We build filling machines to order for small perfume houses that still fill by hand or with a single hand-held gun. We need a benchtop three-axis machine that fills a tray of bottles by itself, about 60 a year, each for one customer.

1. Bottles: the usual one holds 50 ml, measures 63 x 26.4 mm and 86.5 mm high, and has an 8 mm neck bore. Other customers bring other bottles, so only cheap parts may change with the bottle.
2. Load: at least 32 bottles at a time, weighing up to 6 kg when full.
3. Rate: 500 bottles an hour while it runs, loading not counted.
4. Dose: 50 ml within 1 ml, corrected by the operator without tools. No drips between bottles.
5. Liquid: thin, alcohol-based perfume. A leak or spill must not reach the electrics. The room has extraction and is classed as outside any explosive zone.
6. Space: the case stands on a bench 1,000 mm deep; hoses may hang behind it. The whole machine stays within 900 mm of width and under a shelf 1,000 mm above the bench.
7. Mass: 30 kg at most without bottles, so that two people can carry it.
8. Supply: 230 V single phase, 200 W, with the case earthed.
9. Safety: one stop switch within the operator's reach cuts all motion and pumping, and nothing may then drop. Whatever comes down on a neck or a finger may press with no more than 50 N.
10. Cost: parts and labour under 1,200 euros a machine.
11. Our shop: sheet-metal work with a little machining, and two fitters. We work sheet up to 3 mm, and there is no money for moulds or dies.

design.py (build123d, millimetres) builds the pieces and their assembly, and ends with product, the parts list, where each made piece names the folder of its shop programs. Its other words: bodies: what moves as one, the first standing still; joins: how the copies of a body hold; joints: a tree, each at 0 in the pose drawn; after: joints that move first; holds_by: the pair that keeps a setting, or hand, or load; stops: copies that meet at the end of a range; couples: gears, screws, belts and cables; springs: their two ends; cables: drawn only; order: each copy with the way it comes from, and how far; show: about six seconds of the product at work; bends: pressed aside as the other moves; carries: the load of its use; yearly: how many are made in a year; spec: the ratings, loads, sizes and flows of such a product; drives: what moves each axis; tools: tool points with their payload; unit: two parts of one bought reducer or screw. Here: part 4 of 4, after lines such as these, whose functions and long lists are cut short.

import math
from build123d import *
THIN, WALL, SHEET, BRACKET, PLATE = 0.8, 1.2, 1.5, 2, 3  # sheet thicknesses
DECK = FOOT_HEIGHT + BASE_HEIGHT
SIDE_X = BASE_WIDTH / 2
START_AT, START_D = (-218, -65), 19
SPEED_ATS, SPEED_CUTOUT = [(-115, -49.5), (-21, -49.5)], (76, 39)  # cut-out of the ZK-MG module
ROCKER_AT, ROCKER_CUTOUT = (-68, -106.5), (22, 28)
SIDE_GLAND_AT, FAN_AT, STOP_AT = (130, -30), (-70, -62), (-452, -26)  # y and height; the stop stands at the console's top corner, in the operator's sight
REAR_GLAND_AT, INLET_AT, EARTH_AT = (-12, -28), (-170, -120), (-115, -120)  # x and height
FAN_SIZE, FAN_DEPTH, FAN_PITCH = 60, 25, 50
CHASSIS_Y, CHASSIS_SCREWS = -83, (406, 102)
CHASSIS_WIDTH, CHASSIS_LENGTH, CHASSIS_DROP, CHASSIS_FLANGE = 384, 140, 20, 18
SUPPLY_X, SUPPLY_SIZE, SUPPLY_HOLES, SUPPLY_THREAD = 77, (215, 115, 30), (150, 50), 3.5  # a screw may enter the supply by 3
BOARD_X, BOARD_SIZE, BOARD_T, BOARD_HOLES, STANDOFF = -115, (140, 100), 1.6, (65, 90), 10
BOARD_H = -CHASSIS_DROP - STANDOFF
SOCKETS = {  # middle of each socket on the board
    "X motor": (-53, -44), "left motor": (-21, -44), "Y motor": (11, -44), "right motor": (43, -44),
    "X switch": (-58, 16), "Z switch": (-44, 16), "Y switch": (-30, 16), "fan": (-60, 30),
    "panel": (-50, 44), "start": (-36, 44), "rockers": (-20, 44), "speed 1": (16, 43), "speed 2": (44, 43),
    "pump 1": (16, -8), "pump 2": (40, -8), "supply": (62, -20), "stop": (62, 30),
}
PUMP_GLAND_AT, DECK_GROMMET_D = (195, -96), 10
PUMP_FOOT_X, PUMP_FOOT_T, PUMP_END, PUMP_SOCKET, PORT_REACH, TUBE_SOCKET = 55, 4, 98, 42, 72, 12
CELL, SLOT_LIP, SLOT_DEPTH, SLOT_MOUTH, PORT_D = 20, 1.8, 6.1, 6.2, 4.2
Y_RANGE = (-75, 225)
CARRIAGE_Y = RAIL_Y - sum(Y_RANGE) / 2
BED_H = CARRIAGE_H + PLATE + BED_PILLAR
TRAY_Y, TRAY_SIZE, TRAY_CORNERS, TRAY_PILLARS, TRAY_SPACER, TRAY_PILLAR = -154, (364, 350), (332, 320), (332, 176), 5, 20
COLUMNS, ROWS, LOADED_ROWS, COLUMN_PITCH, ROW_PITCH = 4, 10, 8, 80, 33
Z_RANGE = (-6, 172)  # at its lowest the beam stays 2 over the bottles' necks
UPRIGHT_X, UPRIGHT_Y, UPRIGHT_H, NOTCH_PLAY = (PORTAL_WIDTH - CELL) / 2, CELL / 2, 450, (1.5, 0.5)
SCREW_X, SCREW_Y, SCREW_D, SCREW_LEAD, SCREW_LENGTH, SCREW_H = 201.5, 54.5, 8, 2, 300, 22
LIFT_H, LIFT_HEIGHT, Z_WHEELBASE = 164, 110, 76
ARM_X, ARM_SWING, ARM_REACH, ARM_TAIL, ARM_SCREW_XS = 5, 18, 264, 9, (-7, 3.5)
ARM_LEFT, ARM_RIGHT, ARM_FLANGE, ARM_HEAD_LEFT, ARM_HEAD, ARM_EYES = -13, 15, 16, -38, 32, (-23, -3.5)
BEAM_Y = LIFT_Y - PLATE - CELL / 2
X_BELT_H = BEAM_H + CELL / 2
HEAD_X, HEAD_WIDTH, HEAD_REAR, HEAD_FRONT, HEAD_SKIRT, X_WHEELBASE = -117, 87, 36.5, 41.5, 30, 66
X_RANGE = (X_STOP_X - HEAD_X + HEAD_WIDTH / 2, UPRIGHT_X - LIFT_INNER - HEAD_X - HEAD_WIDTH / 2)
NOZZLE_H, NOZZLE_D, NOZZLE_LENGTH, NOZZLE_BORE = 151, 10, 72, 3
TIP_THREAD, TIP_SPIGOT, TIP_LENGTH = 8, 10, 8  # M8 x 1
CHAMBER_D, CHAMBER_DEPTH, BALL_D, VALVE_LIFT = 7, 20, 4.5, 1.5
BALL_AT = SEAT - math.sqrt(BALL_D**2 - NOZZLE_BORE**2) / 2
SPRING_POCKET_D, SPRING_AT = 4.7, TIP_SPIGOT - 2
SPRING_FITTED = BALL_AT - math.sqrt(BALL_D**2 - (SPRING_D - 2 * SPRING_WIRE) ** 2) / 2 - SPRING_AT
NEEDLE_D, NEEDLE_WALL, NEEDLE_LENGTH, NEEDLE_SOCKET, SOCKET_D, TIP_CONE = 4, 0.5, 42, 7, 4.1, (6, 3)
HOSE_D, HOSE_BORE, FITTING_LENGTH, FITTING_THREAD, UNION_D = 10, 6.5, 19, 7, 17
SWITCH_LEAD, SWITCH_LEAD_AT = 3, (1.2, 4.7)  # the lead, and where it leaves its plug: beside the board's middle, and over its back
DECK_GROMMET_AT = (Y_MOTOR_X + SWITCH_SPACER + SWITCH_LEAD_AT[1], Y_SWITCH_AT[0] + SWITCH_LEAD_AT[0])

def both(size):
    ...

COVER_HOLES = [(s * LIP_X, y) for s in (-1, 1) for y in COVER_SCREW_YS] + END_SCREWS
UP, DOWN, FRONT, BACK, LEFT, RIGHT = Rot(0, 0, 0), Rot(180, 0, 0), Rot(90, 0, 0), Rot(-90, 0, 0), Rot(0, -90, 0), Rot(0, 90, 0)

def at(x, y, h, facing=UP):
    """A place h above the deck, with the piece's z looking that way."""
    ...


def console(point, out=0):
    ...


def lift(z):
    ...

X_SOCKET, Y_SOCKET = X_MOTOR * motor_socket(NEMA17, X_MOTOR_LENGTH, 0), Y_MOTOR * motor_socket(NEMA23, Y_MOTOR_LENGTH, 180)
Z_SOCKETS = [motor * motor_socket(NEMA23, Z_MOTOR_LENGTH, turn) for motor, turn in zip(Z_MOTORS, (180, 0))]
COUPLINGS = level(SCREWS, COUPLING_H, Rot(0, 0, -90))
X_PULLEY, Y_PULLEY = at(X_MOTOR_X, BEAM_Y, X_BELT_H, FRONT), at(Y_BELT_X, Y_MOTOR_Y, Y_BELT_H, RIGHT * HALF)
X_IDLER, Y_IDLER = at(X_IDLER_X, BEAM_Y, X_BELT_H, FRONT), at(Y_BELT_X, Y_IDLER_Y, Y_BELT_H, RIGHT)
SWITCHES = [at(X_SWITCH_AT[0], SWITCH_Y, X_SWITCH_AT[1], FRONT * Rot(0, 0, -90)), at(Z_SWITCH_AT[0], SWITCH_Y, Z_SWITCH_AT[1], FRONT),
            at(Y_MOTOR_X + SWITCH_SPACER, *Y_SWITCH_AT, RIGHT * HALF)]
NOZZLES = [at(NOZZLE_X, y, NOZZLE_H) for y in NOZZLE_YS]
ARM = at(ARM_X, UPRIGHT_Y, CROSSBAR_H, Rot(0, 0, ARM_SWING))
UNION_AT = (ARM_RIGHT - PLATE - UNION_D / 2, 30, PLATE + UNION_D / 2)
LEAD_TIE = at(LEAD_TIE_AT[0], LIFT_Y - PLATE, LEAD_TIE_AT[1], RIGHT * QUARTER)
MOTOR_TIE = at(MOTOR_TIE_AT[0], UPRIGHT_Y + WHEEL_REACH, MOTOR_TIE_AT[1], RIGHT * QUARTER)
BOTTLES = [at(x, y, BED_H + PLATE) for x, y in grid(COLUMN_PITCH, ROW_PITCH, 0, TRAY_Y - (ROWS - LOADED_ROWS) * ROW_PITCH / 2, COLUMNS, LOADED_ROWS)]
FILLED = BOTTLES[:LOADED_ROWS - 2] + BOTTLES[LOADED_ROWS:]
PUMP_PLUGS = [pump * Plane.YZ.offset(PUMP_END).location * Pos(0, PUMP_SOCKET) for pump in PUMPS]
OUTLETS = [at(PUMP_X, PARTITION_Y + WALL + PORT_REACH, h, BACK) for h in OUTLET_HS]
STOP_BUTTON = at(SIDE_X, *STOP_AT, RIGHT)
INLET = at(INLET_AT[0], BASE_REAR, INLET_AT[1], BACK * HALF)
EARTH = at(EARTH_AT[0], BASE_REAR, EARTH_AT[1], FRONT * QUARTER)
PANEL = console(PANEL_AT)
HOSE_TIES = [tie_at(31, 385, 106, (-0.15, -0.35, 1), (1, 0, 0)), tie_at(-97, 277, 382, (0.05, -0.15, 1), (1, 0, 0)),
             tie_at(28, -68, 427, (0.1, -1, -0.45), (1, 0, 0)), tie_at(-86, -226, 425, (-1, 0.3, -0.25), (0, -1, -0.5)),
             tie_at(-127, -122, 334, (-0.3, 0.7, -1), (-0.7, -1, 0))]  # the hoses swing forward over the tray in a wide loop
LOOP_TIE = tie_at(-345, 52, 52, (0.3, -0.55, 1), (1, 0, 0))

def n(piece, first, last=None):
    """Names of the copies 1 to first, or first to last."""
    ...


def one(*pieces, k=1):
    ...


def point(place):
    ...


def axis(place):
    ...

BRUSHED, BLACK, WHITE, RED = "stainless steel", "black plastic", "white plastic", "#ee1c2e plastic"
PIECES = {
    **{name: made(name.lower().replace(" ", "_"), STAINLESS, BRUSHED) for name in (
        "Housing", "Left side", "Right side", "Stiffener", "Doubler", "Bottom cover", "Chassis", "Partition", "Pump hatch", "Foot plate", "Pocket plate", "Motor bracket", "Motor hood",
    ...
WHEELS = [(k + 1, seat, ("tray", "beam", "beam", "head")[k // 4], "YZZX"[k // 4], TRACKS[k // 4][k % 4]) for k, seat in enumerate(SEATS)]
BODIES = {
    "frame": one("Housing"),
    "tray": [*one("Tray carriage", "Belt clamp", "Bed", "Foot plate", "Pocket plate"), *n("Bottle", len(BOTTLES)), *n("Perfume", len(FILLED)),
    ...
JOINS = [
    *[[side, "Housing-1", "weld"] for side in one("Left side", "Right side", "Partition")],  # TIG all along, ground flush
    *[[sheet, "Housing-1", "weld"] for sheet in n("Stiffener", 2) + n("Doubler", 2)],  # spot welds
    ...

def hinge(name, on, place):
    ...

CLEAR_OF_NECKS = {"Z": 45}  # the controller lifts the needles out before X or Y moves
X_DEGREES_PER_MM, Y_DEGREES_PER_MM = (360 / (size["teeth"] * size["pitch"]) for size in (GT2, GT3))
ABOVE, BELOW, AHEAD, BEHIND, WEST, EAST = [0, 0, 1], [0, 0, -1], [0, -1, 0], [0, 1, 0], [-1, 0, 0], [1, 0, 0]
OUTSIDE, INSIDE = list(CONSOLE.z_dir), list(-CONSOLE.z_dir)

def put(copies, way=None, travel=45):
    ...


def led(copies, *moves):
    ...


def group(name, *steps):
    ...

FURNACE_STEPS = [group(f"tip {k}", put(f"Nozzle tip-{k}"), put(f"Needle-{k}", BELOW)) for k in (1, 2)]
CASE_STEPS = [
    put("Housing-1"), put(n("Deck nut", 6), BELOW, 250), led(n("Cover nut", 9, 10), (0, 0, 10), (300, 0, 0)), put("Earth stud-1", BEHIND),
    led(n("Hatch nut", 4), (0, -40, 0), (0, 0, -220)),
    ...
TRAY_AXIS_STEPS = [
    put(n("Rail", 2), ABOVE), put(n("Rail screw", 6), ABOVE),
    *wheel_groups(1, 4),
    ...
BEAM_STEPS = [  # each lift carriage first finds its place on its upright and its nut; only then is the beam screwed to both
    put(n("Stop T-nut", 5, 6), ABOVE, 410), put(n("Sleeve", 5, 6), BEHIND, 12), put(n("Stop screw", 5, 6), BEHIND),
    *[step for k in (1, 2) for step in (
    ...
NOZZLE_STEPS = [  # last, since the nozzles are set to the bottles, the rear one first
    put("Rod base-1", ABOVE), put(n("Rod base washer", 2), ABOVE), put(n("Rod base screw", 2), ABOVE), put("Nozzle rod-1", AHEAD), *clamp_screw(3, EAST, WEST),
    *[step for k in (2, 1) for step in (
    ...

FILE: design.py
INSIDE_STEPS = [
    led("Gland-3", (0, -30, 0), (0, 0, -140)), put("Gland nut-3", BEHIND, 100),
    put(n("Pump", 2), BEHIND, 100), put(n("Pump nut", 8), BEHIND, 100), led(n("Pump plug", 2), (15, 0, 0), (0, 60, 0)),
    put("Pump hatch-1", BEHIND), put(n("Hatch screw", 4), BEHIND),
    put("Gland-1", WEST), led("Gland nut-1", (50, 0, 0), (0, 0, -220)), put("Gland-2", BEHIND), led("Gland nut-2", (0, -12, 0), (-30, -30, -20), (0, 0, -220)),
    put("Mains inlet-1", BEHIND), put(n("Inlet screw", 2), BEHIND), led(n("Inlet nut", 2), (0, -45, 0), (0, 0, -120)),
    *[led(copy, (0, -45, 0), (0, 0, -120)) for copy in one("Earth lug", "Earth nut")],
    led("Fan-1", (40, 0, 0), (0, 0, -220)), put(n("Fan screw", 4), WEST), led(n("Fan nut", 4), (20, 0, 0), (0, 0, -220)),
    put("Stop button-1", EAST), led("Stop button nut-1", (-60, 0, 0), (0, 0, -220)),
    put("Start button-1", OUTSIDE), led("Start button nut-1", [45 * v for v in INSIDE], (30, 0, 0), (0, 0, -160)),
    *[put(one("Speed controller", "Speed display", "Speed knob", k=k), OUTSIDE) for k in (1, 2)], put(one("Rocker switch") + n("Rocker", 2), OUTSIDE),
    put(one("Operator panel", "Panel face", "Panel display", "Menu key", "Set key") + n("Arrow key", 2), OUTSIDE), led(n("Panel nut", 4), [55 * v for v in INSIDE], (0, 0, -200)),
    group("chassis", put("Chassis-1"), put(n("Hanger nut", 4), BELOW), put(n("Standoff", 6), ABOVE), put("Power supply-1", BELOW),
          put(n("Supply washer", 4), ABOVE), put(n("Supply screw", 4), ABOVE), put("Controller board-1", BELOW), put(n("Board screw", 6), BELOW)),
    put("@chassis", BELOW, 230), put(n("Hanger screw", 4), ABOVE),
    put("Bottom cover-1", BELOW), put(n("Cover screw", len(COVER_HOLES)) + n("Foot", 4), BELOW),
]
TRAY_STEPS = [
    group("foot plate", put("Foot plate-1"), put(n("Tray pillar", 4), ABOVE), put(n("Pillar screw", 4), BELOW)),
    put(n("Tray spacer", 4), ABOVE, 12), led("@foot plate", (0, 0, 12), (0, -380, 0)), put(n("Tray screw", 4), ABOVE),
    led("Pocket plate-1", (0, 0, 8), (0, -380, 0)), put(n("Pocket plate screw", 4), ABOVE),
    put(n("Bottle", len(BOTTLES)) + n("Perfume", len(FILLED)), ABOVE, 100),
]


# ---------------------------------------------------------------- cables and hoses
def run(body, radius, *corners):
    """Stations of a cable that runs straight from corner to corner (x, y, height), and rounds each."""
    points = [Vector(x, y, DECK + h) for x, y, h in corners]
    ways = [(b - a).normalized() for a, b in zip(points, points[1:])]
    stations = [(points[0], ways[0])]
    for corner, a, b in zip(points[1:], ways, ways[1:]):
        reach = radius * math.tan(math.radians(a.get_angle(b) / 2))
        stations += [(corner - a * reach, a), (corner + b * reach, b)]
    return [[body, [round(v, 1) for v in p], [round(v, 3) for v in way]] for p, way in stations + [(points[-1], ways[-1])]]


def station(body, x, y, h, way):
    return [body, [x, y, DECK + h], [round(v, 3) for v in Vector(way).normalized()]]


def through(body, place):
    return [body, point(place), axis(place)]


def spot(place):
    return place.position.X, place.position.Y, place.position.Z - DECK


def plug(socket, drop):
    """From a socket of the controller straight down to that height."""
    x, y = BOARD_X + SOCKETS[socket][0], CHASSIS_Y - SOCKETS[socket][1]
    return (x, y, BOARD_H - BOARD_T - 2), (x, y, drop)


def into(place, lead=25):
    """Straight into the mouth that looks along the place's z."""
    return spot(place * lift(lead)), spot(place)


def cable(d, *stations, finish="black rubber"):
    return {"d": d, "finish": finish, "through": [s for part in stations for s in part]}


def beam_lead(socket, d, drop, dy, dh, *loop, finish="black rubber"):
    """From the controller through the side gland, and in a hanging loop up to the beam; dy and dh are its place in the gland."""
    y, h = SIDE_GLAND_AT[0] + dy, SIDE_GLAND_AT[1] + dh
    return cable(d, run("frame", 4 * d, *plug(socket, drop), (-150, y, drop), (-195, y, h), (-SIDE_X - 26, y, h)), *loop, finish=finish)


def switch_loop(side, y):
    """Down into the loop, up to the tie on the lift plate, and through it."""
    return [station("frame", -318, 146 + 2 * side, -77, (-1, 0.3, -0.9)), station("frame", -378, 154 + 2 * side, -110, (-1, -0.1, 0)),
            station("beam", -402 + side, 139 + side, -82, (0, -0.55, 1)), *[through("beam", LOOP_TIE * Pos(side * SWITCH_LEAD / 2, 0, z)) for z in both(8)],
            station("beam", -326, y + 10, 116, (0.15, -0.45, 1)), through("beam", LEAD_TIE * Pos(y, -2.5, 0))]


MOTOR_LOOP = [station("frame", -312, 170, -78, (-0.5, 0.6, -1)), station("frame", -346, 172, -116, (-0.7, -0.7, -0.1)), station("beam", -345, 136, -72, (0.4, -0.6, 1)),
              station("beam", -306, 88, 4, (0.45, -0.6, 1)), station("beam", -274, 49, 59, (0.6, -0.6, 1)), station("beam", -253, 31, 96, (0.1, -0.15, 1)),
              through("beam", MOTOR_TIE * Pos(PLATE + 2, -2.5, 0) * DOWN), station("beam", -302, 32, 112, (-1, 0, 0.1)), through("beam", X_SOCKET * lift(8) * DOWN)]

def hose(k, side):
    ties = [[through("frame" if j < 3 else "head", tie * Pos(side * HOSE_D / 2, 0, z)) for z in both(8)] for j, tie in enumerate(HOSE_TIES)]
    rise = station("frame", 56, 428, 5, (-0.1, 0, 1)) if side > 0 else station("frame", -12, 440, -45, (0, 0, 1))
    lying = PLATE + HOSE_D / 2 + 0.5
    along = ([(4, ARM_REACH - 42, 23), (6, 130, lying), (UNION_AT[0], 50, UNION_AT[2]), (UNION_AT[0], 10, UNION_AT[2])] if side > 0
             else [(-16, ARM_REACH - 42, 23), (-9, 130, lying), (-10.5, UNION_AT[1], lying), (-12, -5, lying + 1.5)])
    return cable(HOSE_D, [
        through("frame", OUTLETS[k] * lift(2 - TUBE_SOCKET)), through("frame", OUTLETS[k] * lift(35)), rise, *ties[0],
        station("frame", -54 + side * 7, 330, 227, (-0.55, -0.35, 0.8)), *ties[1],
        through("frame", ARM * Pos(ARM_EYES[side > 0], ARM_REACH, PLATE / 2) * Rot(18, 0, 0)), *[through("frame", ARM * Pos(p) * FRONT) for p in along],
        *ties[2], *ties[3], *ties[4],
        through("head", NOZZLES[k] * lift(NOZZLE_LENGTH + 18) * DOWN), through("head", NOZZLES[k] * lift(NOZZLE_LENGTH + 3) * DOWN)], finish=RED)


SWITCH_MOUTHS = [switch * Pos(-22, -SWITCH_LEAD_AT[0], SWITCH_LEAD_AT[1]) * LEFT for switch in SWITCHES]
SUPPLY_END, SUPPLY_H = SUPPLY_X - SUPPLY_SIZE[0] / 2 + 10, -CHASSIS_DROP - WALL - 19
# Rails:   mains, 230 V 1 A: inlet with switch and fuse - three-core 0.75 mm2 - supply; the earth also goes to the stud in the rear wall.
#          24 V, 8.8 A from the supply, 1.5 mm2, through the board's 5 A fuse (3.7 A with everything running): 5 V converter, and the fan behind a 0.2 A resettable fuse.
#          24 V switched, behind the stop button's break contact (1.5 mm2): the four drivers; each pump with its speed controller behind a 1.1 A resettable fuse,
#          which a seized pump trips; rockers and relay coils behind one of 0.2 A.
#          5 V, 0.5 A from the board's converter: processor, operator panel, buzzer and home switches.
# Motors:  a DRV8825 with heat sink each, on four-core 0.34 mm2 with JST XH plugs (3 A). X and Y run at 1.4 A rms (2 A peak) and give 0.39 and 0.95 N m,
#          which is 61 and 142 N on the belts; both Z motors run at 0.6 A rms, 0.27 N m or 310 N on each nut, and share step and direction.
#          The nuts can only lift: a needle on a neck, or a hand under the beam, bears the beam's weight of about 30 N, and the beam can be raised off it by hand.
# Loops:   the beam's three leads are tied to its plates, and hang long enough to keep 90 mm or more of slack with Z at the top.
# Pumps:   0.75 A each; plus through a relay of the board, minus through the speed controller; the twin rocker enables the relays. JST VH plugs.
#          At half speed a pump fills a 50 ml bottle in 5 s. The customer's suction hoses plug into the lower port of each pump, through the hatch's slot.
# Plugs:   only leads with the same pin-out share a plug. Supply Mini-Fit Jr 2; stop VH 4, two pins a pole; speed controllers VH 3; pumps VH 2;
#          panel XH 5; motors XH 4; home switches XH 3; fan XH 2; rockers PH 4; start button PH 2.
# Inputs:  three home switches, the start button, and the state of the switched rail. There are no brakes or encoders: the lead screws lock themselves.
CABLES = [
    hose(0, 1), hose(1, -1),
    beam_lead("X motor", 4, -95, 0, 2.2, MOTOR_LOOP),
    beam_lead("Z switch", SWITCH_LEAD, -103, 2, -2, switch_loop(1, 7.7), [
        station("beam", -289, 4.5, 160, (0, 0, 1)), station("beam", -293, 2, 200, (-0.3, -0.3, 1)),
        station("beam", -298, -9, 217, (0.1, -0.6, 1)), through("beam", SWITCH_MOUTHS[1] * DOWN)], finish="#5a1a2a rubber"),
    beam_lead("X switch", SWITCH_LEAD, -109, -2, -2, switch_loop(-1, 4.7), [
        station("beam", -286, 1, 160, (0, 0, 1)), station("beam", -287, 1, 196, (0, -0.5, 1)), station("beam", -277, -14, 205, (1, -0.2, 0)),
        station("beam", -242, -14, 216, (1, 0, 0.7)), station("beam", -211.5, -14, 234, (1, 0, 0)), through("beam", SWITCH_MOUTHS[0] * DOWN)], finish="#1c3a34 rubber"),
    *[cable(4, run("frame", 14, *plug(name, -80), (s * 115, 10, -80), *into(socket * lift(8), 45))) for name, socket, s in zip(("left motor", "right motor"), Z_SOCKETS, (-1, 1))],
    cable(4, run("frame", 13, *plug("Y motor", -92), (REAR_GLAND_AT[0] - 20, 200, -92), (REAR_GLAND_AT[0], 315, REAR_GLAND_AT[1]), (REAR_GLAND_AT[0], 402, REAR_GLAND_AT[1]), (40, 398, 8),
                 *into(Y_SOCKET * lift(8), 28))),
    cable(SWITCH_LEAD, run("frame", 12, *plug("Y switch", -122), (DECK_GROMMET_AT[0], 200, -122), *into(SWITCH_MOUTHS[2], 80))),
    *[cable(4, run("frame", 12, *plug(f"pump {k}", -130 - 6 * k), (PUMP_GLAND_AT[0], 150, -130 - 6 * k), (PUMP_GLAND_AT[0], 215, PUMP_GLAND_AT[1] + dh),
                   (PUMP_GLAND_AT[0], place.position.Y, PUMP_GLAND_AT[1] + dh), *into(place * lift(13), PUMP_GLAND_AT[0] - place.position.X - 13)))
      for k, place, dh in zip((1, 2), PUMP_PLUGS, (2.5, -2.5))],
    *[cable(5, run("frame", 16, *plug(f"speed {k}", -95), *into(console(p, -32) * Pos(0, -12, 0) * DOWN, 50))) for k, p in zip((1, 2), SPEED_ATS)],
    cable(4, run("frame", 14, *plug("rockers", -125), *into(console(ROCKER_AT, -27) * Pos(5, 6, 0) * DOWN, 50))),
    cable(3, run("frame", 12, *plug("start", -105), *into(console(START_AT, -28) * DOWN, 50))),
    cable(4, run("frame", 14, *plug("panel", -150), *into(PANEL * Pos(-23, -20, -38) * DOWN, 60))),
    cable(6, run("frame", 19, *plug("stop", -110), *into(STOP_BUTTON * lift(-40) * DOWN, 50))),
    *[cable(1.6, run("frame", 8, *[(x + dx, y, h) for x, y, h in plug("fan", -75 - dx)], (-195, FAN_AT[0] - 29, -75 - dx), (WALL + FAN_DEPTH - SIDE_X, FAN_AT[0] - 29, -75 - dx)), finish=colour)
      for dx, colour in ((-1.25, "red plastic"), (1.25, BLACK))],
    cable(5, run("frame", 15.5, *plug("supply", -72), (SUPPLY_END, CHASSIS_Y + 28.5, -72), (SUPPLY_END, CHASSIS_Y + 28.5, SUPPLY_H)), finish="red plastic"),
    cable(6.5, run("frame", 22, spot(INLET * Pos(0, 8, -20)), spot(INLET * Pos(0, 8, -90)), (SUPPLY_END, 60, -165), (SUPPLY_END, CHASSIS_Y - 28.5, -165), (SUPPLY_END, CHASSIS_Y - 28.5, SUPPLY_H)), finish="grey plastic"),
    cable(3, run("frame", 10, spot(INLET * Pos(0, -14, -20)), spot(INLET * Pos(0, -14, -45)), spot(EARTH * Pos(-45, 0, 30)), spot(EARTH * Pos(-35, 0, WALL + 2.5)), spot(EARTH * Pos(-14, 0, WALL + 2.5))), finish="#9acd32 plastic"),
]

product = {
    "name": "Three-axis bottle filling machine",
    "yearly": 60,
    "pieces": PIECES,
    "bodies": BODIES,
    "joins": JOINS,
    "joints": [
        {"name": "Z", "type": "slide", "on": "frame", "moves": "beam", "at": point(at(0, UPRIGHT_Y, LIFT_H)), "axis": [0, 0, 1], "range": list(Z_RANGE)},
        {"name": "Y", "type": "slide", "on": "frame", "moves": "tray", "at": point(at(0, CARRIAGE_Y, CELL / 2)), "axis": [0, 1, 0], "range": list(Y_RANGE), "after": CLEAR_OF_NECKS},
        {"name": "X", "type": "slide", "on": "beam", "moves": "head", "at": point(at(HEAD_X, BEAM_Y, X_BELT_H)), "axis": [1, 0, 0], "range": list(X_RANGE), "after": CLEAR_OF_NECKS},
        hinge("Y rotor", "frame", Y_PULLEY), hinge("Y idler", "frame", Y_IDLER), hinge("X rotor", "beam", X_PULLEY), hinge("X idler", "beam", X_IDLER),
        *[hinge(f"screw {k}", "frame", place) for k, place in zip((1, 2), COUPLINGS)],
        *[hinge(f"wheel {k}", on, seat) for k, seat, on, *_ in WHEELS],
        *[{"name": f"valve {k}", "type": "slide", "on": "head", "moves": f"valve {k}", "at": point(place * lift(BALL_AT)), "axis": [0, 0, -1],
           "range": [0, VALVE_LIFT], "holds_by": "load"} for k, place in zip((1, 2), NOZZLES)],  # the ball floats on its spring as far as the flow lifts it
    ],
    "stops": [
        *[{"joint": "Y", "at": end, "between": ["Tray carriage-1", sleeve]} for end, sleeve in zip(Y_RANGE, n("Sleeve", 2))],
        *[{"joint": "Z", "at": end, "between": ["Left nut plate-1", sleeve]} for end, sleeve in zip(Z_RANGE, ("Sleeve-5", "Sleeve-7"))],
        *[{"joint": "X", "at": end, "between": ["Nozzle carriage-1", plate]} for end, plate in zip(X_RANGE, one("Left lift plate", "Right lift plate"))],
        *[{"joint": f"valve {k}", "at": 0, "between": one("Valve ball", "Nozzle body", k=k)} for k in (1, 2)],
    ],
    "couples": [
        {"follows": "Y rotor", "drive": "Y", "ratio": Y_DEGREES_PER_MM, "between": ["Y pulley-1", "Belt clamp-1"], "belt": "Y belt-1"},
        {"follows": "X rotor", "drive": "X", "ratio": -X_DEGREES_PER_MM, "between": ["X pulley-1", "Nozzle carriage-1"], "belt": "X belt-1"},
        *[{"follows": f"{name} idler", "drive": f"{name} rotor", "between": one(idler, f"{name} pulley"), "belt": f"{name} belt-1"} for idler, name in (("Y idler", "Y"), ("Idler", "X"))],
        *[{"follows": f"screw {k}", "drive": "Z", "ratio": -360 / SCREW_LEAD, "between": one("Lead screw", "Lead nut", k=k), "unit": True} for k in (1, 2)],
        *[{"follows": f"wheel {k}", "drive": joint, "between": [f"Tyre-{k}", track], "friction": True} for k, _, _, joint, track in WHEELS],
    ],
    "springs": [{"copy": f"Valve spring-{k}", "from": ["head", point(place * lift(SPRING_AT))], "to": [f"valve {k}", point(place * lift(SPRING_AT + SPRING_FITTED))]}
                for k, place in zip((1, 2), NOZZLES)],
    "bends": [["Switch lever-1", "Nozzle carriage-1"], ["Switch lever-2", "Crossbar-1"], ["Switch lever-3", "Bed-1"]],  # the levers swing on hinges
    "drives": [
        {"joint": "X", "by": one("X stator", "X rotor"), "rated": 30, "peak": 60, "speed": 150},
        {"joint": "Y", "by": one("Y stator", "Y rotor"), "rated": 60, "peak": 140, "speed": 100},
        {"joint": "Z", "by": one("Z stator", "Z rotor"), "rated": 300, "peak": 600, "speed": 15},
    ],
    "tools": [{"on": "Needle-1", "at": point(NOZZLES[0] * lift(NEEDLE_SOCKET - TIP_LENGTH - NEEDLE_LENGTH)), "payload_kg": 0.5},
              {"on": "Bed-1", "at": point(at(0, TRAY_Y, BED_H + PLATE)), "payload_kg": 6}],
    "carries": [{"on": ["Bed-1"], "newtons": 60}],
    "cables": CABLES,
    "order": FURNACE_STEPS + CASE_STEPS + TRAY_AXIS_STEPS + BEAM_STEPS + INSIDE_STEPS + TRAY_STEPS + NOZZLE_STEPS,
    "show": [
        {"move": {"Z": 50}, "seconds": 0.6},
        {"move": {"X": COLUMN_PITCH, "Y": 2 * ROW_PITCH}, "seconds": 0.7},
        {"move": {"Z": 0}, "seconds": 0.5},
        {"move": {"valve 1": VALVE_LIFT, "valve 2": VALVE_LIFT}, "seconds": 0.3},
        {"move": {"valve 1": 0, "valve 2": 0}, "seconds": 0.2},
        {"move": {"Z": 50}, "seconds": 0.5},
        {"move": {"X": 3 * COLUMN_PITCH, "Y": 6 * ROW_PITCH}, "seconds": 1},
        {"move": {"Z": 0}, "seconds": 0.5},
        {"move": {"valve 1": VALVE_LIFT, "valve 2": VALVE_LIFT}, "seconds": 0.3},
        {"move": {"valve 1": 0, "valve 2": 0}, "seconds": 0.2},
        {"move": {"Z": 120}, "seconds": 0.7},
        {"move": {"X": 0, "Y": 0}, "seconds": 1},
        {"move": {"Z": 0}, "seconds": 0.7},
    ],
    "spec": {
        "grams": 25000,
        "volts": 230, "watts": 200,  # the rating; it draws about half of that
        "mates": [["Left lift plate-1", "NEMA 17"], ["Motor bracket-1", "NEMA 23"], ["Nozzle body-1", "G1/8"]],
        "flows": [{"of": "alcohol", "bar": 1, "in": point(place * lift(NOZZLE_LENGTH - 2)), "out": point(place * lift(NEEDLE_SOCKET - TIP_LENGTH - NEEDLE_LENGTH + 2)),
                   "open": {f"valve {k}": VALVE_LIFT}, "shut": {f"valve {k}": 0}, "bore": 1.8} for k, place in zip((1, 2), NOZZLES)],
    },
}
